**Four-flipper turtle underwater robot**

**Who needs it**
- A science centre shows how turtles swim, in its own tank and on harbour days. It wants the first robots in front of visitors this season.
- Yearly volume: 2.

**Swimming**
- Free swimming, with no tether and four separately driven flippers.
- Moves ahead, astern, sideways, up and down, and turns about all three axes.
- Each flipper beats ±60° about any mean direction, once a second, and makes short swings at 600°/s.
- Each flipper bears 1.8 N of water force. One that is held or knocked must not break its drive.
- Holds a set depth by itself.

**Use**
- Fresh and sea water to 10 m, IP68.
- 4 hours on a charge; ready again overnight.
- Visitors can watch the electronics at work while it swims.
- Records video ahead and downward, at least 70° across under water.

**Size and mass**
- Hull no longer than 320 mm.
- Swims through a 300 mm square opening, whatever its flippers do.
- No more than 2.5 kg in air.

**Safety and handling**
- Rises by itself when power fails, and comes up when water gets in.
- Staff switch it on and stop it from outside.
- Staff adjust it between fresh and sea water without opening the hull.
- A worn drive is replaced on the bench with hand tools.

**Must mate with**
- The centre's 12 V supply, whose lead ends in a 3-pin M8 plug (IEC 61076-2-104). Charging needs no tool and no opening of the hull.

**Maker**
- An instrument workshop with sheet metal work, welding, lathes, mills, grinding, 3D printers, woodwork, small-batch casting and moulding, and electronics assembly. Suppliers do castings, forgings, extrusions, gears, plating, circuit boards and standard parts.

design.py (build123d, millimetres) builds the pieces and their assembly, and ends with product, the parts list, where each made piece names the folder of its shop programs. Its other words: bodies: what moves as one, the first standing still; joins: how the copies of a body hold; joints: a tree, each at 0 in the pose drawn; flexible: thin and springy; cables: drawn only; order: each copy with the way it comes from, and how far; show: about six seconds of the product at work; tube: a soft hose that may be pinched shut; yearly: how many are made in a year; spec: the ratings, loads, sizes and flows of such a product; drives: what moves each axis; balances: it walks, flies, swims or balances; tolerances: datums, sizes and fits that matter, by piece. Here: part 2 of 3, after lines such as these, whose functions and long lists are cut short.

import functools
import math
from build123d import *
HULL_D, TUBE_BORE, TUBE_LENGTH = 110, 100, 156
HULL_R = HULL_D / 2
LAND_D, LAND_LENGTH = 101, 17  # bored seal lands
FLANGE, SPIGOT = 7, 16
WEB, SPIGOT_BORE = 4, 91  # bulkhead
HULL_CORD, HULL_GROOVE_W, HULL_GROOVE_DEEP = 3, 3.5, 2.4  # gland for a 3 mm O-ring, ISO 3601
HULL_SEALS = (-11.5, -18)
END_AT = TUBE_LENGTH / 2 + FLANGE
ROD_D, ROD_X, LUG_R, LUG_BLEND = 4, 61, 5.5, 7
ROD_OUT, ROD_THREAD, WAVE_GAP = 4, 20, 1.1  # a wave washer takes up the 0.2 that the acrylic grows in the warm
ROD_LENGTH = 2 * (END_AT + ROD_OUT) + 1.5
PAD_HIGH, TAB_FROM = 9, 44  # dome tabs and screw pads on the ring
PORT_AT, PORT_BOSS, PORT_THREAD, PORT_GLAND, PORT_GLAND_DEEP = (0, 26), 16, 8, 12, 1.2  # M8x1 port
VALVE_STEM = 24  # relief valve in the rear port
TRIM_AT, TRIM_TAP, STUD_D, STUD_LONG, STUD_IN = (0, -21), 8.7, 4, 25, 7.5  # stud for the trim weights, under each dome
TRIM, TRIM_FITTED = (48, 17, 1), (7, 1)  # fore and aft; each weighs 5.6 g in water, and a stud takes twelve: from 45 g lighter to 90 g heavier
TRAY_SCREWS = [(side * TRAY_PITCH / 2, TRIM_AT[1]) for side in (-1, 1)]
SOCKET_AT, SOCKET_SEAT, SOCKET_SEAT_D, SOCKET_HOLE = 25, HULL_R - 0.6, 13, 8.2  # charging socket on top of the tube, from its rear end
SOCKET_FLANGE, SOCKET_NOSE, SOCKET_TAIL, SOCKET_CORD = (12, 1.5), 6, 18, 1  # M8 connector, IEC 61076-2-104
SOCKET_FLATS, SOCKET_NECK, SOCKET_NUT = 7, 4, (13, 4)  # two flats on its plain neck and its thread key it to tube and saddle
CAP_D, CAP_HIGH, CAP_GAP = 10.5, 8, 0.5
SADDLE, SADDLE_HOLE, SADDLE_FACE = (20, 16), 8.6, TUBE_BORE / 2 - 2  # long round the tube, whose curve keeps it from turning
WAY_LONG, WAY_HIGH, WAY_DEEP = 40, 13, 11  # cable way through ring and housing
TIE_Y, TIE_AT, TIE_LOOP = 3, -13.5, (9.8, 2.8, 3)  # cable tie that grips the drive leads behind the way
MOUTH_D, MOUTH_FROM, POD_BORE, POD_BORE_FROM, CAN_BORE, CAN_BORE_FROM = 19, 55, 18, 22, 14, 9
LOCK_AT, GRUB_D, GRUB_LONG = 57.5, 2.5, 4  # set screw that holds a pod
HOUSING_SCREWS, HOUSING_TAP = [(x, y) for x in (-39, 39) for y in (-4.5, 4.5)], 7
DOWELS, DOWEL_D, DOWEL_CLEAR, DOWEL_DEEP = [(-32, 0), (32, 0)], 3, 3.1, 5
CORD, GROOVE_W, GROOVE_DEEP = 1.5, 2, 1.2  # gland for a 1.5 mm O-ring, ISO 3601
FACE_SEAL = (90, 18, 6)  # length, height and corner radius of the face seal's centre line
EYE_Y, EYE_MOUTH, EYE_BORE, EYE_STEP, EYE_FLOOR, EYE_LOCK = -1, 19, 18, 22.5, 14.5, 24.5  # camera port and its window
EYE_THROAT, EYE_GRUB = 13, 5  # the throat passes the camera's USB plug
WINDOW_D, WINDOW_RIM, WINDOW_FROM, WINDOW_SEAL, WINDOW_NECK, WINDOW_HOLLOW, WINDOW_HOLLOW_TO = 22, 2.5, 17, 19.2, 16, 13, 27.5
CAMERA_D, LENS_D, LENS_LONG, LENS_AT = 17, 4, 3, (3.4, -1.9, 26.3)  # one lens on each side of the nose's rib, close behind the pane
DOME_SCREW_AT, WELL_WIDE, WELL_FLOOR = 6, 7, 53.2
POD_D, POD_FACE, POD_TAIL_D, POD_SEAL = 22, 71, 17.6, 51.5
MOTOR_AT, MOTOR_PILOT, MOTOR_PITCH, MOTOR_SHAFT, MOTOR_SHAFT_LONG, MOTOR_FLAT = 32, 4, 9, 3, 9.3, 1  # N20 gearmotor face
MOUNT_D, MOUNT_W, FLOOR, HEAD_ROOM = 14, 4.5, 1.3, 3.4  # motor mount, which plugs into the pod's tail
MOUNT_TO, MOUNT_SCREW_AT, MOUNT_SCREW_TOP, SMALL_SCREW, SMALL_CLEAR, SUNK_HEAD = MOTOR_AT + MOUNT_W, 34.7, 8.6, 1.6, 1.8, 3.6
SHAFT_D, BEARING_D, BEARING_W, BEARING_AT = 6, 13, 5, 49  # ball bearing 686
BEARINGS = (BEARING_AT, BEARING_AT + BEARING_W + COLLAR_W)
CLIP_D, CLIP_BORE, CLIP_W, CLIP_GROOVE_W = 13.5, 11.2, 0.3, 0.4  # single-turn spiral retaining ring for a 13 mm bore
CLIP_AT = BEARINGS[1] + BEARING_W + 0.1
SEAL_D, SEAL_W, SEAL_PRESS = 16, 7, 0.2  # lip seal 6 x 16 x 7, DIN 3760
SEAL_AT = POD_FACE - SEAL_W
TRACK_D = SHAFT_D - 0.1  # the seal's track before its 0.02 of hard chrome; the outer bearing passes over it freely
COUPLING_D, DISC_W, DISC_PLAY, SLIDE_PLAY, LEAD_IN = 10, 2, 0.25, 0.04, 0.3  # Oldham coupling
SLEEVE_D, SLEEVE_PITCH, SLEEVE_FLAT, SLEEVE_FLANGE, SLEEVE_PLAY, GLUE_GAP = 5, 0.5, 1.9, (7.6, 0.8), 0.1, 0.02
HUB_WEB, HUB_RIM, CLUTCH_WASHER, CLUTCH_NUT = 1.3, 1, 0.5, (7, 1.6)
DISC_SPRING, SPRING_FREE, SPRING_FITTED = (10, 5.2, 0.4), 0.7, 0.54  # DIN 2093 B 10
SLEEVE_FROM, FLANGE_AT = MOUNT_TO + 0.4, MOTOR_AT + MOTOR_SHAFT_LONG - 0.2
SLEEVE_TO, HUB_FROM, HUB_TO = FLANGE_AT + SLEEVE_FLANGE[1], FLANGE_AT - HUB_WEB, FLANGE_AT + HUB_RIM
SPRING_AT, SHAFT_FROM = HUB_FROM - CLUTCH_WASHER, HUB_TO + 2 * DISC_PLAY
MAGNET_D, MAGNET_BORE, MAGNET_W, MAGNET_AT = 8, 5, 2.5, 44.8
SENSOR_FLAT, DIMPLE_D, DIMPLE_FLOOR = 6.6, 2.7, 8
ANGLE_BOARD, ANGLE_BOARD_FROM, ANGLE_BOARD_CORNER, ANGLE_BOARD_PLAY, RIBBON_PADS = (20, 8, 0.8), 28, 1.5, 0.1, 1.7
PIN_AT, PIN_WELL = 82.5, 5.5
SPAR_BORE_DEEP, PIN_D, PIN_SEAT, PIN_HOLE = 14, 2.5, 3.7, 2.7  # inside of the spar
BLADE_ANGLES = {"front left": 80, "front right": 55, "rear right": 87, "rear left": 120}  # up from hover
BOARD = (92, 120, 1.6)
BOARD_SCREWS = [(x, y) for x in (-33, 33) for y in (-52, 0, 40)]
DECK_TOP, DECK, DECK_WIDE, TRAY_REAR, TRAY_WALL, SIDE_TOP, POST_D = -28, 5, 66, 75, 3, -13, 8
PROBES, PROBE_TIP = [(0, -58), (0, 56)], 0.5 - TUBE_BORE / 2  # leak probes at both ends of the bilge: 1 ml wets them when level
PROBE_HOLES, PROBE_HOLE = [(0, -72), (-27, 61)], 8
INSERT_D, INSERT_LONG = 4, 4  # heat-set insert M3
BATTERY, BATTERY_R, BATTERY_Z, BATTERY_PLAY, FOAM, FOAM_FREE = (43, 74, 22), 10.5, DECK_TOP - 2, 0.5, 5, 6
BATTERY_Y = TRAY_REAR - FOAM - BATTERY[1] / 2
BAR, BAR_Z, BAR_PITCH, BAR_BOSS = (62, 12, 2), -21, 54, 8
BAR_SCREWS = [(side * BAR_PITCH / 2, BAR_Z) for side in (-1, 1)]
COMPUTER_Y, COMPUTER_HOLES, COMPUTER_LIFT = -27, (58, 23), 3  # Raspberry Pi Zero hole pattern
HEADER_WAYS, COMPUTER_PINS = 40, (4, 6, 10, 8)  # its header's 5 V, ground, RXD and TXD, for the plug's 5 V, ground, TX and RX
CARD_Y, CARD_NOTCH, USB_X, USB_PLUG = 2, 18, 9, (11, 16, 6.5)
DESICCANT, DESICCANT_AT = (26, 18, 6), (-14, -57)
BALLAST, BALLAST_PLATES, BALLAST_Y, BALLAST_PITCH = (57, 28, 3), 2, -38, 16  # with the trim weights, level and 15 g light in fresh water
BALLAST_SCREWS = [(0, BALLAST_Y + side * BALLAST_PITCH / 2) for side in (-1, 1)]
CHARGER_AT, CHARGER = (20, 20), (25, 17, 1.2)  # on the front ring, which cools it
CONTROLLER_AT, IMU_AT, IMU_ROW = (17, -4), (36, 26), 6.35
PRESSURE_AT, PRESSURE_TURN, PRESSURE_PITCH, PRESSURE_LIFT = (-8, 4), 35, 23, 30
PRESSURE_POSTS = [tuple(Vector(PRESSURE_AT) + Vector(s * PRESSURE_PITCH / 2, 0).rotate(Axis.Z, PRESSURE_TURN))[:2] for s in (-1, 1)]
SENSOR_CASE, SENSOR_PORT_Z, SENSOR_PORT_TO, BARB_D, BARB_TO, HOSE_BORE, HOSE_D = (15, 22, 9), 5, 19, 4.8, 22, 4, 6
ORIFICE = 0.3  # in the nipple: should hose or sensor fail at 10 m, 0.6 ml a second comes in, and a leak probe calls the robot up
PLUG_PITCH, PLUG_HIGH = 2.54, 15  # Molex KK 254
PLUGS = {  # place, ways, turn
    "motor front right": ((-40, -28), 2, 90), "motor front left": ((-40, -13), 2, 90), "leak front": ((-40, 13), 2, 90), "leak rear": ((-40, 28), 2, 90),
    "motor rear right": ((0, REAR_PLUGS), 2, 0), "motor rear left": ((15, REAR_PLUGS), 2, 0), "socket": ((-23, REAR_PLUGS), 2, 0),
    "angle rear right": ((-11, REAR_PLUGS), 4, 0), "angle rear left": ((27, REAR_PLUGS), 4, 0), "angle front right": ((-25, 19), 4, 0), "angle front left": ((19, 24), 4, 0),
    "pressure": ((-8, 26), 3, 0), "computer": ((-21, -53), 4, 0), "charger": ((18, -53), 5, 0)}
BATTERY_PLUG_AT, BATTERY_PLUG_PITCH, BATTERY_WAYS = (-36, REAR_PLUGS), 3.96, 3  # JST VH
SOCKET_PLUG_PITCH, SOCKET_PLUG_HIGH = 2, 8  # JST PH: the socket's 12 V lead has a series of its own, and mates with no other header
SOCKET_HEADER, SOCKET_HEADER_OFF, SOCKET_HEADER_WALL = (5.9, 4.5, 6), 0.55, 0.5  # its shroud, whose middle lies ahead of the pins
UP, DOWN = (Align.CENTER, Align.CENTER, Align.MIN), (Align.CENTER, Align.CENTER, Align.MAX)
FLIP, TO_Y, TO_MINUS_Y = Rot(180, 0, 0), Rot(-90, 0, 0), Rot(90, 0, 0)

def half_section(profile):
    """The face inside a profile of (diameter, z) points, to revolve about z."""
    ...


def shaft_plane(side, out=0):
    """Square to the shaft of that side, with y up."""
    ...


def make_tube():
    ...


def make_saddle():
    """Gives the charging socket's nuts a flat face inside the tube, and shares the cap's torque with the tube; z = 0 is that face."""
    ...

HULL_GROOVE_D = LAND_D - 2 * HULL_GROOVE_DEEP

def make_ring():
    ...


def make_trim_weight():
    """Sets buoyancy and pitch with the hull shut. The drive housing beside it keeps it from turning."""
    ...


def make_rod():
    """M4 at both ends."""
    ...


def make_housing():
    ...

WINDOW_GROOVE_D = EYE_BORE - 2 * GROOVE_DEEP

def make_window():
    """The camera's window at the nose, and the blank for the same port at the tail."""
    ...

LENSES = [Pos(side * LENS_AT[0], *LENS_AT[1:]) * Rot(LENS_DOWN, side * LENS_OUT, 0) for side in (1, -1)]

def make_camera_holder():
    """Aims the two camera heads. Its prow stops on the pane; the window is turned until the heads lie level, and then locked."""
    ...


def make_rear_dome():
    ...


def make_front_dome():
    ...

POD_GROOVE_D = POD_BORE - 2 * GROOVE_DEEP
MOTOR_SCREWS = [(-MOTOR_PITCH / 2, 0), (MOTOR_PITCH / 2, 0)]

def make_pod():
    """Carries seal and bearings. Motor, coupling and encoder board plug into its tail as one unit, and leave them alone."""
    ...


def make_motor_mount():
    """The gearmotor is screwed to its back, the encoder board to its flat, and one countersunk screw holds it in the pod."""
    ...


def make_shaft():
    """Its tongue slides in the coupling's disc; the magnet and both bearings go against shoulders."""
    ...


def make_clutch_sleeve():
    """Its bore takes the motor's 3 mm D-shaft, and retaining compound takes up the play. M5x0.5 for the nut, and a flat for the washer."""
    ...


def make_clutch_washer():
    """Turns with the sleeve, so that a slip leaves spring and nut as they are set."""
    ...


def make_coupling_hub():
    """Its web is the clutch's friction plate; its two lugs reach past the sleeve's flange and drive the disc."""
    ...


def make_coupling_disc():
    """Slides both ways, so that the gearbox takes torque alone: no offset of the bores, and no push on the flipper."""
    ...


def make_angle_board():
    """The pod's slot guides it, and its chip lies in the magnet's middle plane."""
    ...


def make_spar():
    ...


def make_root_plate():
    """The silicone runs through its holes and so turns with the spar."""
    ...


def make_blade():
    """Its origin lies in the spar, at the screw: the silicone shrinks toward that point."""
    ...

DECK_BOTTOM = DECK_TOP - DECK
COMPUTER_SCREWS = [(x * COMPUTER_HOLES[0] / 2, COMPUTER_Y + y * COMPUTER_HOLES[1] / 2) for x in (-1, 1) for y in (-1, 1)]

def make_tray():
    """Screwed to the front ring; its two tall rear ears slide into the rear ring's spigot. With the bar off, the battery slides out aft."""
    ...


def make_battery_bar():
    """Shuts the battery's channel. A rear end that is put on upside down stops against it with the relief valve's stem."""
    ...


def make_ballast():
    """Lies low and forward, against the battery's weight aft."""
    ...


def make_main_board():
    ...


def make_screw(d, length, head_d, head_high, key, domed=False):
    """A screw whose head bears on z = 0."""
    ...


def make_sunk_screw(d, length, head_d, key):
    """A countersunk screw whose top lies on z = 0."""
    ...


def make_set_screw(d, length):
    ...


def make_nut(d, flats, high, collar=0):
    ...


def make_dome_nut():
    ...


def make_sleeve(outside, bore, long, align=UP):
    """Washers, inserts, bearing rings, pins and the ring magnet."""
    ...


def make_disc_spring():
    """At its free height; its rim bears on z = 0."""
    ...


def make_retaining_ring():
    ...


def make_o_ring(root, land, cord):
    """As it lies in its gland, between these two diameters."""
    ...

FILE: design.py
def make_face_seal():
    """A round O-ring as it lies in the housing's groove."""
    with BuildPart() as seal:
        with BuildSketch(mode=Mode.PRIVATE) as line:
            RectangleRounded(*FACE_SEAL)
        with BuildSketch(Plane.YZ):
            with Locations((FACE_SEAL[1] / 2, 0)):
                Circle(CORD / 2)
        sweep(path=line.wire())
    return seal.part


def make_lip_seal():
    with BuildPart() as seal:
        revolve(half_section([(SEAL_D + SEAL_PRESS, 0), (SEAL_D + SEAL_PRESS, SEAL_W), (13.6, SEAL_W), (13.6, 1.6), (9.6, 1.6), (9.6, 6), (7.4, 6), (TRACK_D - 0.4, 4.6), (7.4, 2), (7.4, 1.4),
                              (TRACK_D - 0.1, 0.4), (7.4, 0)]), Axis.Z)
    return seal.part


def make_gearmotor():
    with BuildPart() as motor:
        Box(12, 10, 9, align=DOWN)
        with BuildSketch(Plane.XY.offset(-9)):
            Circle(6)
            Rectangle(12, 10, mode=Mode.INTERSECT)
        extrude(amount=-15)
        with Locations((0, 0, -24)):
            Cylinder(2.5, 1, align=DOWN)
            with Locations((-4, 0), (4, 0)):
                Box(0.4, 1.5, 1.5, align=DOWN)
        Cylinder(MOTOR_PILOT / 2 - 0.02, 0.7, align=UP)
        Hole(MOTOR_SHAFT / 2 + 0.02, 3)
        with Locations(MOTOR_SCREWS):
            Hole(0.8, 2.2)
    return motor.part


def make_gearmotor_shaft():
    with BuildPart() as shaft:
        with Locations((0, 0, -2.9)):
            Cylinder(MOTOR_SHAFT / 2, 2.9 + MOTOR_SHAFT_LONG, align=UP)
        with Locations((MOTOR_FLAT, 0, 2)):
            Box(2, 4, 10, align=(Align.MIN, Align.CENTER, Align.MIN), mode=Mode.SUBTRACT)
    return shaft.part


def make_camera():
    """The round board that both heads plug into."""
    with BuildPart() as camera:
        Cylinder(CAMERA_D / 2, 1, align=DOWN)
        with Locations((0, -1)):
            Box(7.5, 2.5, 1, align=UP)
    return camera.part


def make_camera_head():
    """Its face lies on z = 0."""
    with BuildPart() as head:
        Cylinder(LENS_D / 2, LENS_LONG, align=DOWN)
        Hole(0.9, 0.4)
    return head.part


def make_charge_socket():
    """Its flange lies on z = 0 with an O-ring in it; M8x1 on both sides, and two flats below the flange."""
    flange_d, flange = SOCKET_FLANGE
    top, gland_d, gland_deep = flange + SOCKET_NOSE, PORT_THREAD + 2.6 * SOCKET_CORD, 0.75 * SOCKET_CORD
    with BuildPart() as socket:
        revolve(half_section([(0, -SOCKET_TAIL), (5, -SOCKET_TAIL), (5, 2.5 - SOCKET_TAIL), (PORT_THREAD, 2.5 - SOCKET_TAIL), (PORT_THREAD, gland_deep), (gland_d, gland_deep), (gland_d, 0),
                              (flange_d, 0), (flange_d, flange), (PORT_THREAD, flange), (PORT_THREAD, top), (6, top), (6, flange), (0, flange)]), Axis.Z)
        with PolarLocations(SOCKET_FLATS / 2, 2):
            Box(PORT_THREAD, PORT_THREAD, SOCKET_TAIL, align=(Align.MIN, Align.CENTER, Align.MAX), mode=Mode.SUBTRACT)
        with Locations((0, 0, flange)), PolarLocations(1.7, 3):
            Cylinder(0.5, SOCKET_NOSE - 1, align=UP)
    return socket.part


def make_charge_cap():
    """Turned on and off with the fingers; the socket's rim seats on the gasket in its crown."""
    with BuildPart() as cap:
        Cylinder(CAP_D / 2, CAP_HIGH, align=UP)
        chamfer(cap.edges().sort_by(Axis.Z)[-1], 0.6)
        Cylinder(PORT_THREAD / 2, SOCKET_NOSE - CAP_GAP, align=UP, mode=Mode.SUBTRACT)
        with Locations((0, 0, 1.5)), PolarLocations(CAP_D / 2 + 0.2, 16):
            Cylinder(0.55, CAP_HIGH, align=UP, mode=Mode.SUBTRACT)
    return cap.part


def make_port_fitting(barb):
    """M8x1: the barb for the pressure sensor's hose with its orifice, or the relief valve with its cap and its spring's stem."""
    with BuildPart() as fitting:
        with BuildSketch():
            RegularPolygon(7, 6, major_radius=False)
        extrude(amount=4)
        Cylinder(PORT_THREAD / 2, 9, align=DOWN)
        if barb:
            revolve(half_section([(0, -9), (HOSE_BORE, -9), (HOSE_BORE, 4 - BARB_TO), (BARB_D, 4 - BARB_TO), (3.6, -BARB_TO), (0, -BARB_TO)]), Axis.Z)
            Hole(ORIFICE / 2)
            with Locations((0, 0, 2.5)):
                Cylinder(1, BARB_TO + 4, align=DOWN, mode=Mode.SUBTRACT)
            with Locations((0, 0, 4)):
                Hole(1, 0.5)
        else:
            Cylinder(6, 10, align=UP)
            Cylinder(3.2, VALVE_STEM, align=DOWN)
    return fitting.part


def make_leak_probe():
    """Its base sticks to z = 0, and its sponge tip hangs below."""
    reach = DECK_BOTTOM - PROBE_TIP
    with BuildPart() as probe:
        Box(16, 8, 2, align=DOWN)
        Cylinder(1.5, reach, align=DOWN)
        with Locations((0, 0, -reach)):
            Cylinder(2.5, 3, align=UP)
    return probe.part


def make_block(size, radius):
    """The battery pack, pads and sachets."""
    with BuildPart() as block:
        Box(*size, align=UP)
        if radius:
            fillet(block.edges().filter_by(Axis.Y), radius)
    return block.part


def make_computer():
    with BuildPart() as computer:
        with BuildSketch():
            RectangleRounded(65, 30, 3)
            with GridLocations(*COMPUTER_HOLES, 2, 2):
                Circle(1.38, mode=Mode.SUBTRACT)
        extrude(amount=1.4)
        for place, size in (((-5, 0), (12, 12, 1.2)), ((-20, -11.5), (11, 7, 3.3)), ((USB_X, -12.5), (8, 5, 2.6)), ((21, -12.5), (8, 5, 2.6)),
                            ((-25, CARD_Y), (12, 12, 1.4)), ((-27.5, CARD_Y), (15, 11, 1))):
            with Locations((*place, 1.4)):
                Box(*size, align=UP)
        with Locations((USB_X, -15, 2.7)):
            Box(*USB_PLUG, align=(Align.CENTER, Align.MAX, Align.CENTER))
    return computer.part


def make_charger():
    with BuildPart() as charger:
        Box(*CHARGER, align=UP)
        for x, size in ((-3, (7, 7, 3.5)), (5, (4, 4, 1))):
            with Locations((x, 0, CHARGER[2])):
                Box(*size, align=UP)
    return charger.part


def make_module(size, rows, ways, chip):
    """A small board on pin headers, with its chip."""
    with BuildPart() as module:
        with Locations([(x, 0) for x in rows]):
            Box(PLUG_PITCH, ways * PLUG_PITCH, 8.5, align=UP)
        with Locations((0, 0, 8.5)):
            Box(*size, 1.6, align=UP)
        with Locations((0, 0, 10.1)):
            Box(*chip, align=UP)
    return module.part


def make_plug(ways, pitch=PLUG_PITCH, deep=5.8):
    """A keyed header with its plug on it."""
    with BuildPart() as plug:
        Box(ways * pitch, deep, 3.2, align=UP)
        Box(ways * pitch, deep - 1.6, PLUG_HIGH, align=UP)
        with Locations((0, deep / 2 - 0.4)):
            Box((ways - 1) * pitch, 0.8, 11, align=UP)
    return plug.part


def make_socket_plug():
    """A shrouded, keyed header with its plug in it; the pins stand on the x axis."""
    wide, deep, high = SOCKET_HEADER
    with BuildPart() as plug:
        with Locations((0, -SOCKET_HEADER_OFF)):
            Box(wide, deep, high, align=UP)
            Box(wide - 2 * SOCKET_HEADER_WALL, deep - 2 * SOCKET_HEADER_WALL, SOCKET_PLUG_HIGH, align=UP)
    return plug.part


def make_pressure_sensor():
    with BuildPart() as sensor:
        with BuildSketch():
            SlotCenterToCenter(PRESSURE_PITCH, 6.4)
            with Locations((-PRESSURE_PITCH / 2, 0), (PRESSURE_PITCH / 2, 0)):
                Circle(2, mode=Mode.SUBTRACT)
        extrude(amount=3)
        with BuildSketch():
            RectangleRounded(*SENSOR_CASE[:2], 2)
        extrude(amount=SENSOR_CASE[2])
        fillet(sensor.edges().group_by(Axis.Z)[-1], 1)
        with BuildSketch(Plane.XZ):
            with Locations((0, SENSOR_PORT_Z)):
                Circle(BARB_D / 2)
        extrude(amount=SENSOR_PORT_TO)
        with Locations(Plane((0, -SENSOR_PORT_TO, SENSOR_PORT_Z), z_dir=(0, -1, 0))):
            Hole(1, 8)
    return sensor.part


def make_hose():
    """As it lies in the hull, from the sensor's port to the nipple in the front ring."""
    root, mouth = ((PRESSURE * Pos(0, -y, SENSOR_PORT_Z)).position for y in (SENSOR_PORT_TO - 8, SENSOR_PORT_TO + 1))
    barb, end = ((FRONT * Pos(*PORT_AT, z)).position for z in (PAD_HIGH - BARB_TO - 1, -WEB))
    with BuildPart() as hose:
        with BuildLine() as line:
            Line(root, mouth)
            Spline(mouth, barb, tangents=(mouth - root, end - barb))
            Line(barb, end)
        with BuildSketch(Plane(root, z_dir=mouth - root)):
            Circle(HOSE_D / 2)
            Circle(HOSE_BORE / 2, mode=Mode.SUBTRACT)
        sweep(path=line.wire())
    return hose.part


def make_hose_clip():
    with BuildPart() as clip:
        with BuildSketch():
            Circle(HOSE_D / 2 + 0.4)
            Rectangle(3, HOSE_D, align=(Align.CENTER, Align.MIN))
            Circle(HOSE_D / 2 - 0.1, mode=Mode.SUBTRACT)
        extrude(amount=1.75, both=True)
    return clip.part


def make_cable_tie():
    """A tie on its stand-off base, in the coordinates of its end."""
    wide, high, long = TIE_LOOP
    with BuildPart() as tie:
        with Locations((0, WAY_HIGH / 2 + 1, -WEB)):
            Box(12, 10, 2, align=(Align.CENTER, Align.MIN, Align.MAX))
            Box(5, 4, long / 2 - TIE_AT - WEB, align=(Align.CENTER, Align.MIN, Align.MAX))
        with BuildSketch(Plane.XY.offset(TIE_AT)):
            with Locations((0, TIE_Y)):
                RectangleRounded(wide + 2, high + 2, 1.5)
                Rectangle(5, WAY_HIGH / 2, align=(Align.CENTER, Align.MIN))
                RectangleRounded(wide, high, 0.5, mode=Mode.SUBTRACT)
        extrude(amount=long / 2, both=True)
    return tie.part


def make_pillar():
    with BuildPart() as pillar:
        with BuildSketch():
            RegularPolygon(2.75, 6, major_radius=False)
        extrude(amount=PRESSURE_LIFT)
        with Locations((0, 0, 0), (0, 0, PRESSURE_LIFT)):
            Hole(1.5, 8)
    return pillar.part


# ---- Places
AXIS = Pos(0, 0, HULL_R)
FRONT = AXIS * Location(Plane((0, -END_AT, 0), (1, 0, 0), (0, -1, 0)))
REAR = AXIS * Location(Plane((0, END_AT, 0), (-1, 0, 0), (0, 1, 0)))
ENDS = (FRONT, REAR)
CORNERS = dict(zip(BLADE_ANGLES, [(end, side) for end in ENDS for side in (1, -1)]))
DRIVES = [end * Location(shaft_plane(side)) for end, side in CORNERS.values()]
FLIPPERS = [drive * Rot(0, 0, 90 + side * (BLADE_ANGLES[name] - 90)) for drive, (name, (_, side)) in zip(DRIVES, CORNERS.items())]
PRESSURE = AXIS * Pos(*PRESSURE_AT, PRESSURE_LIFT) * Rot(0, 0, PRESSURE_TURN)
HOSE_CLIPS = [PRESSURE * Pos(0, 5 - SENSOR_PORT_TO, SENSOR_PORT_Z) * TO_MINUS_Y, FRONT * Pos(*PORT_AT, -WEB - 2.5)]
EYE = FRONT * Pos(0, EYE_Y)
CHARGER_PLACE = FRONT * Pos(*CHARGER_AT, -WEB) * FLIP
SOCKET = AXIS * Pos(0, TUBE_LENGTH / 2 - SOCKET_AT)
BAR_PLACE = AXIS * Pos(0, TRAY_REAR, BAR_Z) * TO_Y
PLUG_NAMES = {2: "Two-way plug", 3: "Three-way plug", 4: "Four-way plug", 5: "Five-way plug"}
BALLAST_BOTTOM = DECK_BOTTOM - BALLAST_PLATES * BALLAST[2]


def plugs(ways):
    """The KK 254 plugs with so many ways."""
    return [name for name, (_, n, _) in PLUGS.items() if n == ways and name != "socket"]


def plug_place(name):
    at, _, turn = PLUGS[name]
    return AXIS * Pos(*at) * Rot(0, 0, turn)


if __name__ == "__main__":
    ring, housing, window, rod, pod = make_ring(), make_housing(), make_window(), make_rod(), make_pod()
    shaft, hub, disc, angle_board = make_shaft(), make_coupling_hub(), make_coupling_disc(), make_angle_board()
    mount, trim_weight, leak_probe = make_motor_mount(), make_trim_weight(), make_leak_probe()
    retaining_ring, wave_washer, cable_tie, hose_clip = make_retaining_ring(), make_sleeve(9, 4.3, 0.5), make_cable_tie(), make_hose_clip()
    spar, root_plate, blade, ballast = make_spar(), make_root_plate(), make_blade(), make_ballast()
    gearmotor, gearmotor_shaft, lip_seal, face_seal = make_gearmotor(), make_gearmotor_shaft(), make_lip_seal(), make_face_seal()
    inner_ring, outer_ring = make_sleeve(8.2, SHAFT_D, BEARING_W), make_sleeve(BEARING_D, 8.6, BEARING_W)
    magnet, dowel, washer = make_sleeve(MAGNET_D, MAGNET_BORE, MAGNET_W), make_sleeve(DOWEL_D, 0, 8), make_sleeve(7, 3.2, 0.5)
    insert, pillar = make_sleeve(INSERT_D, 3, INSERT_LONG, DOWN), make_pillar()
    hull_seal, pod_seal = make_o_ring(HULL_GROOVE_D, LAND_D, HULL_CORD), make_o_ring(POD_GROOVE_D, POD_BORE, CORD)
    window_seal, port_seal = make_o_ring(WINDOW_GROOVE_D, EYE_BORE, CORD), make_o_ring(PORT_THREAD, PORT_THREAD + 2 * CORD, CORD)
    housing_screw, ballast_screw, motor_screw = make_screw(3, 10, 5.5, 3, 2.5), make_screw(3, 10, 5.5, 3, 2.5), make_screw(1.6, 3, 3, 1.6, 1.5)
    short_screw, long_screw, sensor_screw = (make_screw(3, length, 5.7, 1.65, 2, True) for length in (6, 8, 10))

    spar_screw, computer_screw = make_screw(PIN_D, 4, 5, 2.1, 1.5, True), make_screw(2.2, 6.5, 4.2, 1.8, 1.3, True)
    short_grub, long_grub, dome_nut, lock_nut = make_set_screw(GRUB_D, GRUB_LONG), make_set_screw(3, EYE_GRUB), make_dome_nut(), make_nut(ROD_D, 7, 3.2)
    mount_screw, encoder_screw = make_sunk_screw(SMALL_SCREW, 5, SUNK_HEAD, 0.9), make_screw(SMALL_SCREW, 4, 3.2, 1.3, 0.9, True)
    trim_stud, trim_nut = make_set_screw(STUD_D, STUD_LONG), make_nut(STUD_D, 7, 3.2, 1.8)
    clutch_sleeve, clutch_washer, disc_spring, clutch_nut = make_clutch_sleeve(), make_clutch_washer(), make_disc_spring(), make_nut(SLEEVE_D, *CLUTCH_NUT)
    socket_nut, camera_head = make_nut(PORT_THREAD, *SOCKET_NUT), make_camera_head()
    plug = {ways: make_plug(ways) for ways in PLUG_NAMES}

    assembly = Compound(children=[
        AXIS * Pos(0, TUBE_LENGTH / 2) * TO_MINUS_Y * make_tube(),  # Hull tube-1
        *[end * ring for end in ENDS],  # End ring
        *[end * Pos(0, 0, z) * hull_seal for end in ENDS for z in HULL_SEALS],  # Hull O-ring
        *[AXIS * Pos(x, ROD_LENGTH / 2 - END_AT - ROD_OUT) * TO_Y * rod for x in (ROD_X, -ROD_X)],  # Tie rod
        *[end * Pos(x, 0, z) * Rot(0, 0, 30) * dome_nut for end, z in zip(ENDS, (0, WAVE_GAP)) for x in (ROD_X, -ROD_X)],  # Dome nut
        *[REAR * Pos(x, 0) * wave_washer for x in (ROD_X, -ROD_X)],  # Wave washer
        *[FRONT * Pos(x, 0, -FLANGE) * FLIP * Rot(0, 0, 30) * lock_nut for x in (ROD_X, -ROD_X)],  # Lock nut
        *[REAR * Pos(x, 0, -FLANGE) * FLIP * Rot(0, 0, 30) * lock_nut for x in (ROD_X, -ROD_X)],  # Jack nut
        *[end * Pos(*TRIM_AT, PAD_HIGH - STUD_IN + STUD_LONG) * trim_stud for end in ENDS],  # Trim stud, thread lock
        *[end * Pos(*TRIM_AT, PAD_HIGH + k * TRIM[2]) * trim_weight for end, fitted in zip(ENDS, TRIM_FITTED) for k in range(fitted)],  # Trim weight
        *[end * Pos(*TRIM_AT, PAD_HIGH + fitted * TRIM[2]) * trim_nut for end, fitted in zip(ENDS, TRIM_FITTED)],  # Trim nut
        *[end * housing for end in ENDS],  # Drive housing
        *[end * Pos(0, 0, GROOVE_DEEP / 2) * face_seal for end in ENDS],  # Housing O-ring
        *[end * Pos(x, y, -WEB) * dowel for end in ENDS for x, y in DOWELS],  # Dowel
        *[end * cable_tie for end in ENDS],  # Cable tie
        *[end * Pos(x, y, -WEB) * FLIP * housing_screw for end in ENDS for x, y in HOUSING_SCREWS],  # Housing screw, thread lock
        *[end * Pos(0, EYE_Y) * window for end in ENDS],  # Window
        *[end * Pos(0, EYE_Y, WINDOW_SEAL) * window_seal for end in ENDS],  # Window O-ring
        *[end * Pos(0, EYE_Y + WINDOW_NECK / 2 + EYE_GRUB, EYE_LOCK) * TO_Y * long_grub for end in ENDS],  # Window set screw
        FRONT * Pos(0, EYE_Y, WINDOW_FROM) * make_camera(),  # Camera-1
        EYE * make_camera_holder(),  # Camera holder-1
        *[EYE * lens * camera_head for lens in LENSES],  # Camera head
        SOCKET * Pos(0, 0, SOCKET_SEAT) * make_charge_socket(),  # Charging socket-1
        SOCKET * Pos(0, 0, SOCKET_SEAT + 0.375 * SOCKET_CORD) * make_o_ring(PORT_THREAD, PORT_THREAD + 2 * SOCKET_CORD, SOCKET_CORD),  # Socket O-ring-1
        SOCKET * Pos(0, 0, SOCKET_SEAT + SOCKET_FLANGE[1] + CAP_GAP) * make_charge_cap(),  # Charging cap-1
        SOCKET * Pos(0, 0, SADDLE_FACE) * make_saddle(),  # Socket saddle-1
        SOCKET * Pos(0, 0, SADDLE_FACE) * FLIP * socket_nut,  # Socket nut-1
        SOCKET * Pos(0, 0, SADDLE_FACE - SOCKET_NUT[1]) * FLIP * Rot(0, 0, 30) * socket_nut,  # Socket lock nut-1
        CHARGER_PLACE * make_charger(),  # Charger-1
        FRONT * Pos(*PORT_AT, PAD_HIGH) * make_port_fitting(True),  # Hose nipple-1
        REAR * Pos(*PORT_AT, PAD_HIGH) * make_port_fitting(False),  # Relief valve-1
        *[end * Pos(*PORT_AT, PAD_HIGH - PORT_GLAND_DEEP / 2) * port_seal for end in ENDS],  # Port O-ring
        FRONT * make_front_dome(),  # Front dome-1
        REAR * make_rear_dome(),  # Rear dome-1
        *[end * Rot(0, 0, turn) * Pos(0, WELL_FLOOR, DOME_SCREW_AT) * TO_Y * long_screw for end in ENDS for turn in (0, 180)],  # Dome screw
        *[drive * pod for drive in DRIVES],  # Pod
        *[drive * Pos(0, 0, POD_SEAL) * pod_seal for drive in DRIVES],  # Pod O-ring
        *[drive * Pos(0, -DIMPLE_FLOOR - GRUB_LONG, LOCK_AT) * TO_MINUS_Y * short_grub for drive in DRIVES],  # Pod set screw, thread lock
        *[drive * mount for drive in DRIVES],  # Motor mount
        *[drive * Pos(0, -MOUNT_SCREW_TOP, MOUNT_SCREW_AT) * TO_MINUS_Y * mount_screw for drive in DRIVES],  # Mount screw, thread lock
        *[drive * Pos(0, 0, MOTOR_AT) * gearmotor for drive in DRIVES],  # Gearmotor
        *[drive * Pos(x, y, MOTOR_AT + FLOOR) * motor_screw for drive in DRIVES for x, y in MOTOR_SCREWS],  # Motor screw, thread lock
        *[drive * Pos(0, 0, z) * outer_ring for drive in DRIVES for z in BEARINGS],  # Bearing outer ring
        *[drive * Pos(0, 0, CLIP_AT + CLIP_GROOVE_W - CLIP_W) * retaining_ring for drive in DRIVES],  # Retaining ring
        *[drive * Pos(0, 0, SEAL_AT) * lip_seal for drive in DRIVES],  # Lip seal
        *[drive * Location(Plane((0, SENSOR_FLAT + ANGLE_BOARD[2], ANGLE_BOARD_FROM), (0, 0, 1), (0, -1, 0))) * angle_board for drive in DRIVES],  # Angle encoder board
        *[drive * Pos(0, SENSOR_FLAT + ANGLE_BOARD[2], MOUNT_SCREW_AT) * TO_Y * encoder_screw for drive in DRIVES],  # Encoder screw, thread lock
        *[flipper * Pos(0, 0, MOTOR_AT) * gearmotor_shaft for flipper in FLIPPERS],  # Gearmotor shaft
        *[flipper * shaft for flipper in FLIPPERS],  # Flipper shaft
        *[flipper * Pos(0, 0, z) * inner_ring for flipper in FLIPPERS for z in BEARINGS],  # Bearing inner ring
        *[flipper * hub for flipper in FLIPPERS],  # Coupling hub
        *[flipper * Pos(0, 0, HUB_TO + DISC_PLAY) * disc for flipper in FLIPPERS],  # Coupling disc
        *[flipper * clutch_sleeve for flipper in FLIPPERS],  # Clutch sleeve
        *[flipper * Pos(0, 0, SPRING_AT) * clutch_washer for flipper in FLIPPERS],  # Clutch washer
        *[flipper * Pos(0, 0, SPRING_AT) * FLIP * disc_spring for flipper in FLIPPERS],  # Clutch spring
        *[flipper * Pos(0, 0, SPRING_AT - SPRING_FITTED) * FLIP * clutch_nut for flipper in FLIPPERS],  # Clutch nut, thread lock
        *[flipper * Pos(0, 0, MAGNET_AT) * magnet for flipper in FLIPPERS],  # Encoder magnet
        *[flipper * spar for flipper in FLIPPERS],  # Spar
        *[flipper * root_plate for flipper in FLIPPERS],  # Root plate
        *[flipper * Pos(0, 0, PIN_AT) * blade for flipper in FLIPPERS],  # Flipper blade
        *[flipper * Pos(0, -PIN_SEAT, PIN_AT) * TO_MINUS_Y * spar_screw for flipper in FLIPPERS],  # Spar screw, thread lock
        AXIS * make_tray(),  # Tray-1
        *[FRONT * Pos(x, y, -WEB - TRAY_WALL) * FLIP * washer for x, y in TRAY_SCREWS],  # Tray washer
        *[FRONT * Pos(x, y, -WEB - TRAY_WALL - 0.5) * FLIP * long_screw for x, y in TRAY_SCREWS],  # Tray screw
        *[AXIS * Pos(x, y, -BOARD[2]) * insert for x, y in BOARD_SCREWS],  # Insert
        *[BAR_PLACE * Pos(x, 0) * insert for x, _ in BAR_SCREWS],  # Insert
        *[AXIS * Pos(x, y, DECK_BOTTOM) * FLIP * insert for x, y in BALLAST_SCREWS],  # Insert
        *[AXIS * Pos(0, BALLAST_Y, DECK_BOTTOM - (k + 1) * BALLAST[2]) * ballast for k in range(BALLAST_PLATES)],  # Ballast plate
        *[AXIS * Pos(x, y, BALLAST_BOTTOM) * FLIP * washer for x, y in BALLAST_SCREWS],  # Ballast washer
        *[AXIS * Pos(x, y, BALLAST_BOTTOM - 0.5) * FLIP * ballast_screw for x, y in BALLAST_SCREWS],  # Ballast screw
        AXIS * Pos(0, BATTERY_Y, BATTERY_Z) * make_block(BATTERY, BATTERY_R),  # Battery-1
        BAR_PLACE * FLIP * make_block((20, BAR[1], FOAM_FREE), 0),  # Foam pad-1
        BAR_PLACE * make_battery_bar(),  # Battery bar-1
        *[BAR_PLACE * Pos(x, 0, BAR[2]) * short_screw for x, _ in BAR_SCREWS],  # Bar screw
        AXIS * Pos(0, COMPUTER_Y, DECK_TOP + COMPUTER_LIFT) * make_computer(),  # Video computer-1
        *[AXIS * Pos(x, y, DECK_TOP + COMPUTER_LIFT + 1.4) * computer_screw for x, y in COMPUTER_SCREWS],  # Computer screw
        *[AXIS * Pos(x, y, DECK_BOTTOM) * leak_probe for x, y in PROBES],  # Leak probe
        AXIS * Pos(*DESICCANT_AT, DECK_TOP) * make_block(DESICCANT, 2.5),  # Desiccant-1
        AXIS * Pos(0, 0, -BOARD[2]) * make_main_board(),  # Main board-1
        *[AXIS * Pos(x, y) * short_screw for x, y in BOARD_SCREWS],  # Board screw
        AXIS * Pos(*CONTROLLER_AT) * make_module((18, 43), (-7.62, 7.62), 15, (10, 14, 2.5)),  # Controller-1
        AXIS * Pos(*IMU_AT) * make_module((15.5, 21), (IMU_ROW,), 8, (4, 4, 1)),  # Inertial unit-1
        *[plug_place(name) * plug[2] for name in plugs(2)],  # Two-way plug
        *[plug_place(name) * plug[3] for name in plugs(3)],  # Three-way plug
        *[plug_place(name) * plug[4] for name in plugs(4)],  # Four-way plug
        *[plug_place(name) * plug[5] for name in plugs(5)],  # Five-way plug
        AXIS * Pos(*BATTERY_PLUG_AT) * make_plug(BATTERY_WAYS, BATTERY_PLUG_PITCH, 8.5),  # Battery plug-1
        plug_place("socket") * make_socket_plug(),  # Socket plug-1
        *[AXIS * Pos(x, y) * pillar for x, y in PRESSURE_POSTS],  # Pillar
        PRESSURE * make_pressure_sensor(),  # Pressure sensor-1
        *[AXIS * Pos(x, y, -BOARD[2]) * FLIP * long_screw for x, y in PRESSURE_POSTS],  # Pillar screw
        *[AXIS * Pos(x, y, PRESSURE_LIFT + 3) * sensor_screw for x, y in PRESSURE_POSTS],  # Sensor screw
        make_hose(),  # Pressure hose-1
        *[place * hose_clip for place in HOSE_CLIPS],  # Hose clip
    ])


# ---- Order of assembly
def copies(piece, *numbers):
    return [f"{piece}-{n}" for n in numbers]


def way(place, direction):
    return list(Plane(place).from_local_coords(direction) - place.position)


def thread(d, pitch, start, end, male=False):
    return {"male": male, "d": d, "pitch": pitch, "from": start, "to": end}


def put(names, place=AXIS, direction=(0, 0, 1), travel=30):
    return {"put": [names] if isinstance(names, str) else names, "from": way(place, direction), "travel": travel}


def cartridge_steps(n):
    """Spindle and pod are built aside, as a sealed drive that is pushed into the housing."""
    drive, inward = DRIVES[n - 1], (0, 0, -1)
    return [
        {"group": f"spindle {n}", "steps": [
            {"put": [f"Flipper shaft-{n}"]},
            put([f"Bearing inner ring-{2 * n - 1}", f"Bearing outer ring-{2 * n - 1}"], drive, inward),
            put([f"Bearing inner ring-{2 * n}", f"Bearing outer ring-{2 * n}"], drive),
            put(f"Encoder magnet-{n}", drive, inward)]},
        {"group": f"clutch {n}", "steps": [
            {"put": [f"Clutch sleeve-{n}"]}, *[put(f"{piece}-{n}", drive, inward, 10) for piece in ("Coupling hub", "Clutch washer", "Clutch spring", "Clutch nut, thread lock")]]},
        {"group": f"motor unit {n}", "steps": [
            {"put": [f"Motor mount-{n}"]},
            put([f"Gearmotor-{n}", f"Gearmotor shaft-{n}"], drive, inward), put(copies("Motor screw, thread lock", 2 * n - 1, 2 * n), drive),
            put(f"@clutch {n}", drive), put(f"Coupling disc-{n}", drive),  # the sleeve sets against a 0.4 feeler under its end
            put(f"Angle encoder board-{n}", drive, (0, 1, 0)), put(f"Encoder screw, thread lock-{n}", drive, (0, 1, 0))]},
        {"group": f"cartridge {n}", "steps": [
            {"put": [f"Pod-{n}"]}, put(f"Pod O-ring-{n}", drive, inward),
            put(f"@spindle {n}", drive, travel=40), put(f"Retaining ring-{n}", drive), put(f"Lip seal-{n}", drive),
            put(f"@motor unit {n}", drive, inward), put(f"Mount screw, thread lock-{n}", drive, (0, -1, 0))]}]


def end_steps(n, name):
    end, inward, drives = ENDS[n - 1], (0, 0, -1), (2 * n - 1, 2 * n)
    return [
        *[step for k in drives for step in cartridge_steps(k)],
        *([{"group": "heads", "steps": [{"put": ["Camera holder-1"]}, *[put(f"Camera head-{k}", EYE * lens, travel=10) for k, lens in enumerate(LENSES, 1)]]}] if end is FRONT else []),
        {"group": f"{name} window", "steps": [{"put": [f"Window-{n}"]}, put(f"Window O-ring-{n}", end, inward),
                                              *([put("@heads", end, inward), put("Camera-1", end, inward)] if end is FRONT else [])]},
        {"group": f"{name} ring", "steps": [
            {"put": [f"End ring-{n}"]}, put(copies("Dowel", *drives), end), put(f"Port O-ring-{n}", end), put("Hose nipple-1" if end is FRONT else "Relief valve-1", end, travel=40),
            put(f"Trim stud, thread lock-{n}", end), *[put(f"Hull O-ring-{k}", end, inward) for k in drives], *([put("Charger-1", end, inward)] if end is FRONT else [])]},
        {"group": f"{name} end", "steps": [
            {"put": [f"Drive housing-{n}"]}, put(f"@{name} window", end), put(f"Window set screw-{n}", end, (0, 1, 0)),
            *[step for k in drives for step in (put(f"@cartridge {k}", DRIVES[k - 1], travel=60), put(f"Pod set screw, thread lock-{k}", end, (0, -1, 0)))],
            put(f"Housing O-ring-{n}", end, inward), put(f"@{name} ring", end, inward, 40), put(copies("Housing screw, thread lock", *range(4 * n - 3, 4 * n + 1)), end, inward),
            put(f"Cable tie-{n}", end, inward)]}]


def trim_steps(n):
    end = ENDS[n - 1]
    return [*[put(f"Trim weight-{sum(TRIM_FITTED[:n - 1]) + k + 1}", end) for k in range(TRIM_FITTED[n - 1])], put(f"Trim nut-{n}", end)]


def flipper_steps(n):
    flipper = FLIPPERS[n - 1]
    return [{"group": f"flipper {n}", "steps": [{"put": [f"Spar-{n}"]}, put(f"Root plate-{n}", flipper, (0, -1, 0)),
                                                {"put": [f"Flipper blade-{n}"], "in_place": "poured"}]},  # pressed round them in its mould
            put(f"@flipper {n}", flipper), put(f"Spar screw, thread lock-{n}", flipper, (0, -1, 0), 10)]


ON_BOARD = ["Controller-1", "Inertial unit-1", "Battery plug-1", "Socket plug-1", *[f"{piece}-{k + 1}" for ways, piece in PLUG_NAMES.items() for k in range(len(plugs(ways)))]]
BELOW, AHEAD, ASTERN = (0, 0, -1), (0, -1, 0), (0, 1, 0)
ORDER = [
    *end_steps(1, "front"), {"put": ["@front end"]},
    {"group": "tray", "steps": [{"put": ["Tray-1"]}, put(copies("Insert", *range(1, 7))), put(copies("Insert", 7, 8), direction=ASTERN),
                                put(copies("Insert", 9, 10), direction=BELOW), put(copies("Leak probe", 1, 2), direction=BELOW)]},
    put("@tray", direction=ASTERN), *[{"put": copies(piece, 1, 2), "path": [[0, 10, 0], [0, 0, 40]]} for piece in ("Tray washer", "Tray screw")],
    *[put(f"Ballast plate-{k + 1}", direction=BELOW) for k in range(BALLAST_PLATES)],
    put(copies("Ballast washer", 1, 2), direction=BELOW), put(copies("Ballast screw", 1, 2), direction=BELOW),
    put("Battery-1", direction=ASTERN, travel=80), {"group": "bar", "steps": [{"put": ["Battery bar-1"]}, put("Foam pad-1", direction=AHEAD)]},
    put("@bar", direction=ASTERN), put(copies("Bar screw", 1, 2), direction=ASTERN),
    put("Video computer-1"), put(copies("Computer screw", 1, 2, 3, 4)), put("Desiccant-1"),
    {"group": "board", "steps": [{"put": ["Main board-1"]}, put(ON_BOARD), put(copies("Pillar", 1, 2)), put(copies("Pillar screw", 1, 2), direction=BELOW),
                                 put("Pressure sensor-1"), put(copies("Sensor screw", 1, 2))]},
    put("@board"), put(copies("Board screw", *range(1, 7))),
    {"group": "hose", "steps": [{"put": ["Pressure hose-1"]}, put("Hose clip-1", HOSE_CLIPS[0], BELOW, 10), put("Hose clip-2", direction=AHEAD, travel=10)]},
    {"put": ["@hose"], "in_place": "threaded"},  # the hose is bent, and pushed onto each barb in turn
    {"group": "socket", "steps": [{"put": ["Charging socket-1"]}, put("Socket O-ring-1", direction=BELOW), put("Charging cap-1")]},
    {"group": "tube", "steps": [{"put": ["Hull tube-1"]}, put("@socket"), put("Socket saddle-1", direction=BELOW, travel=15), put("Socket nut-1", direction=BELOW, travel=15),
                                put("Socket lock nut-1", direction=BELOW, travel=15)]},
    put("@tube", direction=ASTERN, travel=170),
    *[step for n in (1, 2) for step in (
        {"group": f"rod {n}", "steps": [{"put": [f"Tie rod-{n}"]}, put(f"Lock nut-{n}", direction=AHEAD), put(f"Jack nut-{3 - n}", direction=ASTERN)]}, put(f"@rod {n}", direction=ASTERN))],
    put(copies("Dome nut", 1, 2), FRONT, travel=6),
    # The socket's lead is plugged in through the open mouth; then the rear end's four, with that end held 80 mm off the tube.
    *end_steps(2, "rear"), put("@rear end", direction=ASTERN), put(copies("Wave washer", 1, 2), REAR, travel=6), put(copies("Dome nut", 3, 4), REAR, travel=6),
    *trim_steps(1), *trim_steps(2),
    put("Front dome-1", FRONT, travel=60), put("Rear dome-1", REAR, travel=60),
    put(copies("Dome screw", 1, 3)), put(copies("Dome screw", 2, 4), direction=BELOW),
    *[step for n in (1, 2, 3, 4) for step in flipper_steps(n)]]


# ---- Cables
def at(place, *point):
    return (place * Pos(*point)).position


def cable(d, colour, points, start, end):
    """Runs through the points, leaving along start and arriving along end."""
    inner = [((b - a).normalized() + (c - b).normalized()).normalized() for a, b, c in zip(points, points[1:], points[2:])]
    return {"d": d, "finish": f"{colour} plastic", "through": [["hull", list(p), list(w)] for p, w in zip(points, [start, *inner, end])]}


def leads(d, colours, socket, loop, tail, end, pitch=PLUG_PITCH, high=PLUG_HIGH, twist=()):
    """Wires side by side: up from their plug, over the loop's points, then through tail(k), with k counted from the middle wire.
    twist: how far they have turned about each other at the loop's last points."""
    offsets = [k - (len(colours) - 1) / 2 for k in range(len(colours))]
    places = [AXIS * Pos(*point) * Rot(0, turn, 0) for point, turn in zip(loop, [0] * (len(loop) - len(twist)) + list(twist))]
    return [cable(d, colour, [at(socket, k * pitch, 0, high), *[at(place, k * (d + 0.1), 0, 0) for place in places], *tail(k)], (0, 0, 1), end)
            for k, colour in zip(offsets, colours)]


# The rear leads loop forward and back, 140 mm or more from plug to tie. To open the hull, the rear dome nuts come off and the jack nuts, run aft,
# push the rear end out of its seals; its plugs and the socket's are then drawn at the board's rear edge, and the tube is levered off the front ring.
MOTOR_LOOPS = {"front left": [(-37, -8, 24), (-29, -4, 31), (-22, -16, 34), (-15, -38, 28), (-3, -58, 9)],
               "front right": [(-38, -32, 23), (-30, -42, 27), (-17, -50, 24), (-6, -60, 9)],
               "rear right": [(1, 47, 24), (5, 30, 27), (8, 10, 26), (9, -2, 28), (8, -6, 36), (4, 3, 43), (0, 24, 44), (-5, 43, 36), (-5, 57, 27), (-3, 63, 14), (-2, 65.5, 5)],
               "rear left": [(15, 47, 24), (14, 28, 30), (13, -6, 32), (12, -22, 37), (10, -14, 44), (9, 14, 44), (9, 40, 36), (7, 57, 25), (3, 63, 13), (2, 65.5, 5)]}
RIBBON_LOOPS = {"front left": [(19, 18, 23), (19, -4, 24), (18, -30, 24), (11, -50, 18), (4, -63, 7)],
                "front right": [(-25, 13, 23), (-25, -6, 25), (-15, -28, 22), (-6, -47, 19), (-2, -62, 8)],
                "rear right": [(-12, 47, 23), (-17, 34, 26), (-24, 14, 28), (-26, 4, 33), (-23, 12, 39), (-17, 36, 38), (-11, 56, 28), (-6, 63, 16), (-3, 65.5, 6.5)],
                "rear left": [(27, 47, 23), (28, 26, 25), (27, -10, 26), (25, -22, 32), (22, -12, 39), (18, 26, 39), (13, 53, 29), (7, 63, 16), (3, 65.5, 6.5)]}
HALF_TWIST = (90, 180, 180, 180)  # the rear cartridges face the other way: their leads turn over, so that all four are wired alike
RED, ORANGE, YELLOW = "#d8202a", "#e8562a", "#e8c020"
RIBBON = ["#2f6fd0", "white", "#2a9d7a", "#7a4aa8"]


def drive_leads(name, drive):
    end, side = CORNERS[name]
    twist, outward = HALF_TWIST if end is REAR else (), way(drive, (0, 0, 1))
    tied = lambda x, y: [at(end, x, TIE_Y + y, TIE_AT + z) for z in (-2, 2)]
    motor = leads(1.3, [RED, ORANGE], plug_place(f"motor {name}"), MOTOR_LOOPS[name],
                  lambda k: [*tied(side * 1.5 + k * 1.4, -0.6), at(drive, k * 8, 0.4, MOTOR_AT - 25.6)], way(end, (side * 0.5, -0.1, 1)), twist=twist)
    sensor = leads(1, RIBBON, plug_place(f"angle {name}"), RIBBON_LOOPS[name],
                   lambda k: [*tied(side * 2.3 + k * 1.1, 0.7), *[at(drive, k * 1.1, 5.7, z) for z in (12, 22)],
                              at(drive, k * RIBBON_PADS, SENSOR_FLAT - 0.55, ANGLE_BOARD_FROM + 2)], outward, twist=twist)
    return motor + sensor


def computer_tail(k):
    """Each wire arches over the computer, and is soldered into its hole in the header's outer row; the serial pair crosses."""
    pin = COMPUTER_PINS[round(k + (len(COMPUTER_PINS) - 1) / 2)]
    hole = AXIS * Pos((pin - 1 - HEADER_WAYS / 2) * PLUG_PITCH / 2, COMPUTER_Y + (COMPUTER_HOLES[1] + PLUG_PITCH) / 2, DECK_TOP + COMPUTER_LIFT + 1.4)
    return [at(hole, 0, -10, 12 + 3 * k), at(hole, 0, 0, 0)]

# Electrics
# Pack rail: battery, 7.4 V, 4.6 A at most, through a 5 A fuse and two P-channel transistors (switch and reverse guard).
#   A magnet at the rear reed contact switches on, and the controller then holds the switch shut.
#   A magnet at the front one turns all bridges off at once, and tells the controller. That shuts the video computer down
#   over the serial line, and only then lets go of the switch; it does the same when the pack has run down to 6.6 V.
# 5 V rail: step-down regulator, 1 A, for the pressure sensor, the video computer and, through that, the camera.
# 3.3 V rail: the regulator of the controller module, which runs on the pack rail; 0.1 A for the angle encoders and the inertial unit.
# Motors: a transistor bridge and a red pair of 0.25 mm2 each. Its two diagonals are switched apart and interlocked, so it never shorts the motor, and all
#   current passes its 0.2 ohm shunt. It chops at 1 A (0.17 N m) by turning all four transistors off, which holds in a stall and in a reversal from 900 deg/s.
#   They are also off in a stop and in a reset, and the flipper coasts: the controller so frees one that lags its command for half a second.
#   There are no brakes. A push or a knock slips the clutch at 0.18 N m; the gearbox allows 0.2.
# Angle encoders: I2C, with one clock and a data line each, by a four-wire ribbon: blue clock, white ground, green 3.3 V, purple data. They give the radial and the tangential field;
#   one full turn of each flipper teaches the controller the two amplitudes, and hover is then stored as zero.
# Pressure sensor: analogue input, by three wires; its hose goes to the front ring, and it reads as well with the hose full of water.
# Leak probes: one digital input, by a pair each. When either is wet, the controller swims straight up at full stroke and keeps the robot at the surface.
# Video computer: 5 V and serial line, by four wires to pins 4, 6, 10 and 8 of its header. Camera: a lead from each head to its board, and USB from there to the computer.
# Charging: 12 V, 0.8 A, from the capped socket by a 2 A plug of its own series over the board to the charger, and from there 1 A through a 2 A fuse to the pack.
#   The pack's thermistor reaches the charger by the third wire of its plug, and stops the charge outside 0 to 45 C.
CABLES = [
    *[wire for name, drive in zip(CORNERS, DRIVES) for wire in drive_leads(name, drive)],
    *leads(1.8, ["white", "black", "red"], AXIS * Pos(*BATTERY_PLUG_AT), [(-33, 58, 23), (-26, 67, 19), (-17, 69, 4)],
           lambda k: [at(AXIS, -7 + k * 2.5, BATTERY_Y + BATTERY[1] / 2 - 4, BATTERY_Z + BATTERY[2])], BELOW, BATTERY_PLUG_PITCH),
    *leads(1.3, [YELLOW, "black"], plug_place("socket"), [(-23, 48, 25), (-20, 39, 31), (-12, 39, 31), (-3, 49, 28)],
           lambda k: [at(SOCKET, k * 3, 0, SOCKET_SEAT - SOCKET_TAIL)], (0, 0, 1), SOCKET_PLUG_PITCH, SOCKET_PLUG_HIGH),
    *leads(1.3, [YELLOW, "black", "white", "black", "red"], plug_place("charger"), [(19, -57, 24), (20, -67, 27)], lambda k: [at(CHARGER_PLACE, k * 4, -6.5, CHARGER[2])], AHEAD),
    *leads(1, [YELLOW, "grey", RED], plug_place("pressure"), [(-13, 24, 26)], lambda k: [at(PRESSURE, k * PLUG_PITCH, SENSOR_CASE[1] / 2, 2)], way(PRESSURE, (0, -1, 0))),
    *leads(1, [RED, "black", "white", "grey"], plug_place("computer"), [(-21, -58.5, 20), (-21, -64, 13), (-21, -64, -6), (-20, -52, -15)], computer_tail, BELOW),
    *leads(1, [RED, ORANGE], plug_place("leak front"), [(-39, 8, 22), (-33, -18, 31), (-24, -52, 29), (-14, -67, 12), (-6, -72, -12), (*PROBE_HOLES[0], DECK_TOP), (0, -68, -36)],
           lambda k: [at(AXIS, k * 2, PROBES[0][1] - 4, DECK_BOTTOM - 1.5)], ASTERN),
    *leads(1, [RED, ORANGE], plug_place("leak rear"), [(-38, 33, 23), (-30, 48, 30), (-28, 62, 23), (-28, 63, 0), (*PROBE_HOLES[1], DECK_TOP), (-22, 59, -36)],
           lambda k: [at(AXIS, -8, PROBES[1][1] - k * 2, DECK_BOTTOM - 1.5)], (1, 0, 0)),
    *[cable(0.8, "black", [at(EYE * lens, 0, 0, -LENS_LONG), at(EYE, side * 2.3, -1, WINDOW_FROM + 1)], way(EYE * lens, BELOW), ASTERN) for side, lens in zip((1, -1), LENSES)],
    cable(2.5, "black", [at(FRONT, 0, EYE_Y, WINDOW_FROM - 1), at(FRONT, 0, EYE_Y - 1, -3), at(AXIS, 6, -73, -13),
                         at(AXIS, USB_X, COMPUTER_Y - 15 - USB_PLUG[1], DECK_TOP + COMPUTER_LIFT + 2.7)], ASTERN, ASTERN)]


def beat(front, rear, swing, seconds=0.45):
    """One half stroke about the mean angles of the front and rear pairs."""
    return {"move": {name: (front + swing if end is FRONT else rear - swing) - BLADE_ANGLES[name] for name, (end, _) in CORNERS.items()}, "seconds": seconds}


BLACK, STEEL = "black anodised", {"material": "stainless steel 316", "finish": "stainless steel"}
NITRILE = {"material": "rubber NBR", "finish": "black rubber"}
GEARMOTOR = "N20 metal gear motor 6 V 2 W, 210:1, 150 rpm, with suppression capacitor"
PEAK_TORQUE = 0.17  # N m at the bridges' 1 A
CREAM = {"material": "PA6", "finish": "#e6d9a8 plastic"}

product = {
    "name": "Four-flipper turtle underwater robot",
    "yearly": 2,
    "pieces": {
        "Hull tube": {"folder": "hull_tube", "material": "acrylic", "finish": "clear"},
        "End ring": {"folder": "end_ring", "material": "aluminium 6061-T6", "finish": BLACK},
        "Drive housing": {"folder": "drive_housing", "material": "aluminium 6061-T6", "finish": BLACK},
        "Tie rod": {"folder": "tie_rod", **STEEL},
        "Window": {"folder": "window", "material": "acrylic", "finish": "clear"},
        "Camera holder": {"folder": "camera_holder", "material": "resin", "finish": "#30b080 plastic"},
        "Front dome": {"folder": "front_dome", "material": "PA12", "finish": "#f0d010 paint"},
        "Rear dome": {"folder": "rear_dome", "material": "PA12", "finish": "#f0d010 paint"},
        "Pod": {"folder": "pod", "material": "aluminium 6061-T6", "finish": BLACK},
        "Motor mount": {"folder": "motor_mount", "material": "aluminium 6061-T6", "finish": BLACK},
        "Flipper shaft": {"folder": "flipper_shaft", **STEEL},
        "Clutch sleeve": {"folder": "clutch_sleeve", "material": "stainless steel 303", "finish": "stainless steel",
                          "threads": [thread(SLEEVE_D, SLEEVE_PITCH, [0, 0, SLEEVE_FROM], [0, 0, SPRING_AT], True)]},
        "Clutch washer": {"folder": "clutch_washer", **STEEL},
        "Coupling hub": {"folder": "coupling_hub", "material": "brass C360", "finish": "brass"},
        "Coupling disc": {"folder": "coupling_disc", "material": "phosphor bronze", "finish": "bronze"},
        "Angle encoder board": {"folder": "angle_board", "material": "FR4", "finish": "green"},
        "Spar": {"folder": "spar", "material": "brass C360", "finish": "brass"},
        "Root plate": {"folder": "root_plate", "material": "brass C260", "finish": "brass"},
        "Flipper blade": {"folder": "flipper_blade", "material": "silicone", "finish": "#6fdcc4 rubber"},
        "Tray": {"folder": "tray", "material": "ABS", "finish": "dark grey plastic"},
        "Battery bar": {"folder": "battery_bar", "material": "aluminium 5052-H32", "finish": "anodised aluminium"},
        "Ballast plate": {"folder": "ballast_plate", **STEEL},
        "Trim weight": {"folder": "trim_weight", **STEEL},
        "Socket saddle": {"folder": "socket_saddle", "material": "PA12", "finish": "white plastic"},
        "Main board": {"folder": "main_board", "material": "FR4", "finish": "#c8701c plastic"},
        "Gearmotor": {"bought": GEARMOTOR, "material": "steel", "finish": "steel", "grams": 9, "threads": [thread(1.6, 0.35, [x, y, 0], [x, y, -2.2]) for x, y in MOTOR_SCREWS]},
        "Gearmotor shaft": {"bought": GEARMOTOR, "material": "stainless steel 303", "finish": "stainless steel", "grams": 0.6},
        "Bearing inner ring": {"bought": "BEARING 686", "material": "stainless steel 420"},
        "Bearing outer ring": {"bought": "BEARING 686", "material": "stainless steel 420"},
        "Lip seal": {"bought": "radial shaft seal 6x16x7 FKM, pressure type for 3 bar, two lips with grease between, stainless spring", "material": "rubber FKM", "finish": "black rubber", "grams": 1.5},
        "Retaining ring": {"bought": "spiral retaining ring for a 13 mm bore", "material": "stainless spring steel 301", "finish": "stainless steel", "flexible": True},
        "Clutch spring": {"bought": "disc spring DIN 2093 B 10x5.2x0.4, free height 0.7", "material": "stainless spring steel 301", "finish": "stainless steel", "flexible": True},
        "Clutch nut, thread lock": {"bought": "thin hexagon panel nut M5x0.5, 7 across flats, 1.6 high, stainless", **STEEL,
                                    "threads": [thread(SLEEVE_D, SLEEVE_PITCH, [0, 0, 0], [0, 0, CLUTCH_NUT[1]])]},
        "Encoder magnet": {"bought": "diametric ring magnet 8x5x2.5", "material": "steel", "finish": "nickel", "grams": 0.6},
        "Hull O-ring": {"bought": "ORING 95x3", "material": "rubber NBR", "finish": "#e4dccc rubber"},
        "Housing O-ring": {"bought": "O-ring 64x1.5 NBR, laid in its groove", **NITRILE},
        "Pod O-ring": {"bought": "ORING 15x1.5", **NITRILE},
        "Window O-ring": {"bought": "ORING 15x1.5", **NITRILE},
        "Socket O-ring": {"bought": "ORING 8x1", **NITRILE},
        "Port O-ring": {"bought": "ORING 8x1.5", **NITRILE},
        "Hose nipple": {"bought": "bulkhead hose barb M8x1 for 4 mm hose, with 0.3 mm orifice, stainless", **STEEL, "threads": [thread(8, 1, [0, 0, 0], [0, 0, -9], True)]},
        "Pressure hose": {"bought": "polyether polyurethane pressure hose 4x6, 10 bar, for water", "material": "TPU", "finish": "#dcdcdc rubber", "tube": HOSE_D},
        "Hose clip": {"bought": "spring band hose clip 6 mm", **STEEL},
        "Cable tie": {"bought": "cable tie 3 mm on a stand-off base", "material": "PA6", "finish": "white plastic"},
        # The relief valve keeps a venting cell from charging the hull; with it unscrewed, its port takes the vacuum pump for the leak test
        "Relief valve": {"bought": "pressure relief valve M8x1, opens outward at 0.5 bar, stainless", **STEEL, "threads": [thread(8, 1, [0, 0, 0], [0, 0, -9], True)]},
        "Charging socket": {"bought": "M8 panel socket with two flats, 3 pins, 3 A, IP68, stainless", **STEEL, "grams": 5,
                            "threads": [thread(8, 1, [0, 0, -SOCKET_NECK], [0, 0, 2.5 - SOCKET_TAIL], True), thread(8, 1, [0, 0, SOCKET_FLANGE[1]], [0, 0, SOCKET_FLANGE[1] + SOCKET_NOSE], True)]},
        "Charging cap": {"bought": "knurled M8 screw cap with gasket, IP68, stainless", **STEEL, "threads": [thread(8, 1, [0, 0, 0], [0, 0, SOCKET_NOSE - CAP_GAP])]},
        "Charger": {"bought": "TP5100 lithium-ion charger module with thermistor input, 12 V in, 8.4 V 1 A out, on thermal tape", "material": "FR4", "finish": "#1f5aa8 plastic", "grams": 2},
        "Camera": {"bought": "round USB camera board 17 mm for two heads, 5 V 0.5 W", "material": "FR4", "finish": "#30b080 plastic", "grams": 1.5},
        "Camera head": {"bought": "endoscope camera head 4 mm, 720p, field 60 x 46 degrees, on its lead", **STEEL, "grams": 0.2},
        "Battery": {"bought": "lithium-ion battery pack 2S1P 21700, 7.4 V 5 Ah, with protection board and thermistor", "material": "PVC", "finish": "#d9771e plastic", "grams": 145},
        "Foam pad": {"bought": "self-adhesive soft polyurethane foam pad 20x12x6", "material": "foam", "finish": "black foam"},
        "Video computer": {"bought": "Raspberry Pi Zero W computer, 5 V 1 W", "material": "FR4", "finish": "green plastic", "grams": 11},
        "Controller": {"bought": "Arduino Nano ESP32 controller module on socket strips", "material": "FR4", "finish": "#1f5aa8 plastic", "grams": 8},
        "Inertial unit": {"bought": "GY-521 inertial sensor module on a socket strip", "material": "FR4", "finish": "#1f5aa8 plastic", "grams": 3},
        "Pressure sensor": {"bought": "gel-isolated absolute pressure sensor for fresh and sea water, 250 kPa, burst 1 MPa, 5 V, 0.5 to 4.5 V out, barb for 4 mm hose",
                            "material": "PBT-GF30", "finish": "#e8e2cc plastic", "grams": 5},
        "Leak probe": {"bought": "self-adhesive leak probe with sponge tip", "material": "FR4", "finish": "grey plastic", "grams": 0.7},
        "Desiccant": {"bought": "silica gel sachet 3 g, self-adhesive", "material": "fabric", "finish": "white plastic", "grams": 3},
        "Two-way plug": {"bought": "Molex KK 254 header and plug, 2-way, 4 A", **CREAM, "grams": 0.6},
        "Three-way plug": {"bought": "Molex KK 254 header and plug, 3-way, 4 A", **CREAM, "grams": 0.8},
        "Four-way plug": {"bought": "Molex KK 254 header and plug, 4-way, 4 A", **CREAM, "grams": 1},
        "Five-way plug": {"bought": "Molex KK 254 header and plug, 5-way, 4 A", **CREAM, "grams": 1.2},
        "Battery plug": {"bought": "JST VH header and plug, 3-way, 10 A", **CREAM, "grams": 2},
        "Socket plug": {"bought": "JST PH header and plug, 2-way, 2 A", **CREAM, "grams": 0.3},
        "Pillar": {"bought": "nylon hexagon spacer M3x30, tapped both ends", "material": "PA6", "finish": "white plastic",
                   "threads": [thread(3, 0.5, [0, 0, 0], [0, 0, 8]), thread(3, 0.5, [0, 0, PRESSURE_LIFT], [0, 0, PRESSURE_LIFT - 8])]},
        "Motor screw, thread lock": {"bought": "ISO4762 M1.6x3"},
        "Mount screw, thread lock": {"bought": "countersunk screw ISO 7046 M1.6x5, stainless", **STEEL, "threads": [thread(SMALL_SCREW, 0.35, [0, 0, -1], [0, 0, -5], True)]},
        "Insert": {"bought": "INSERT M3x4"},
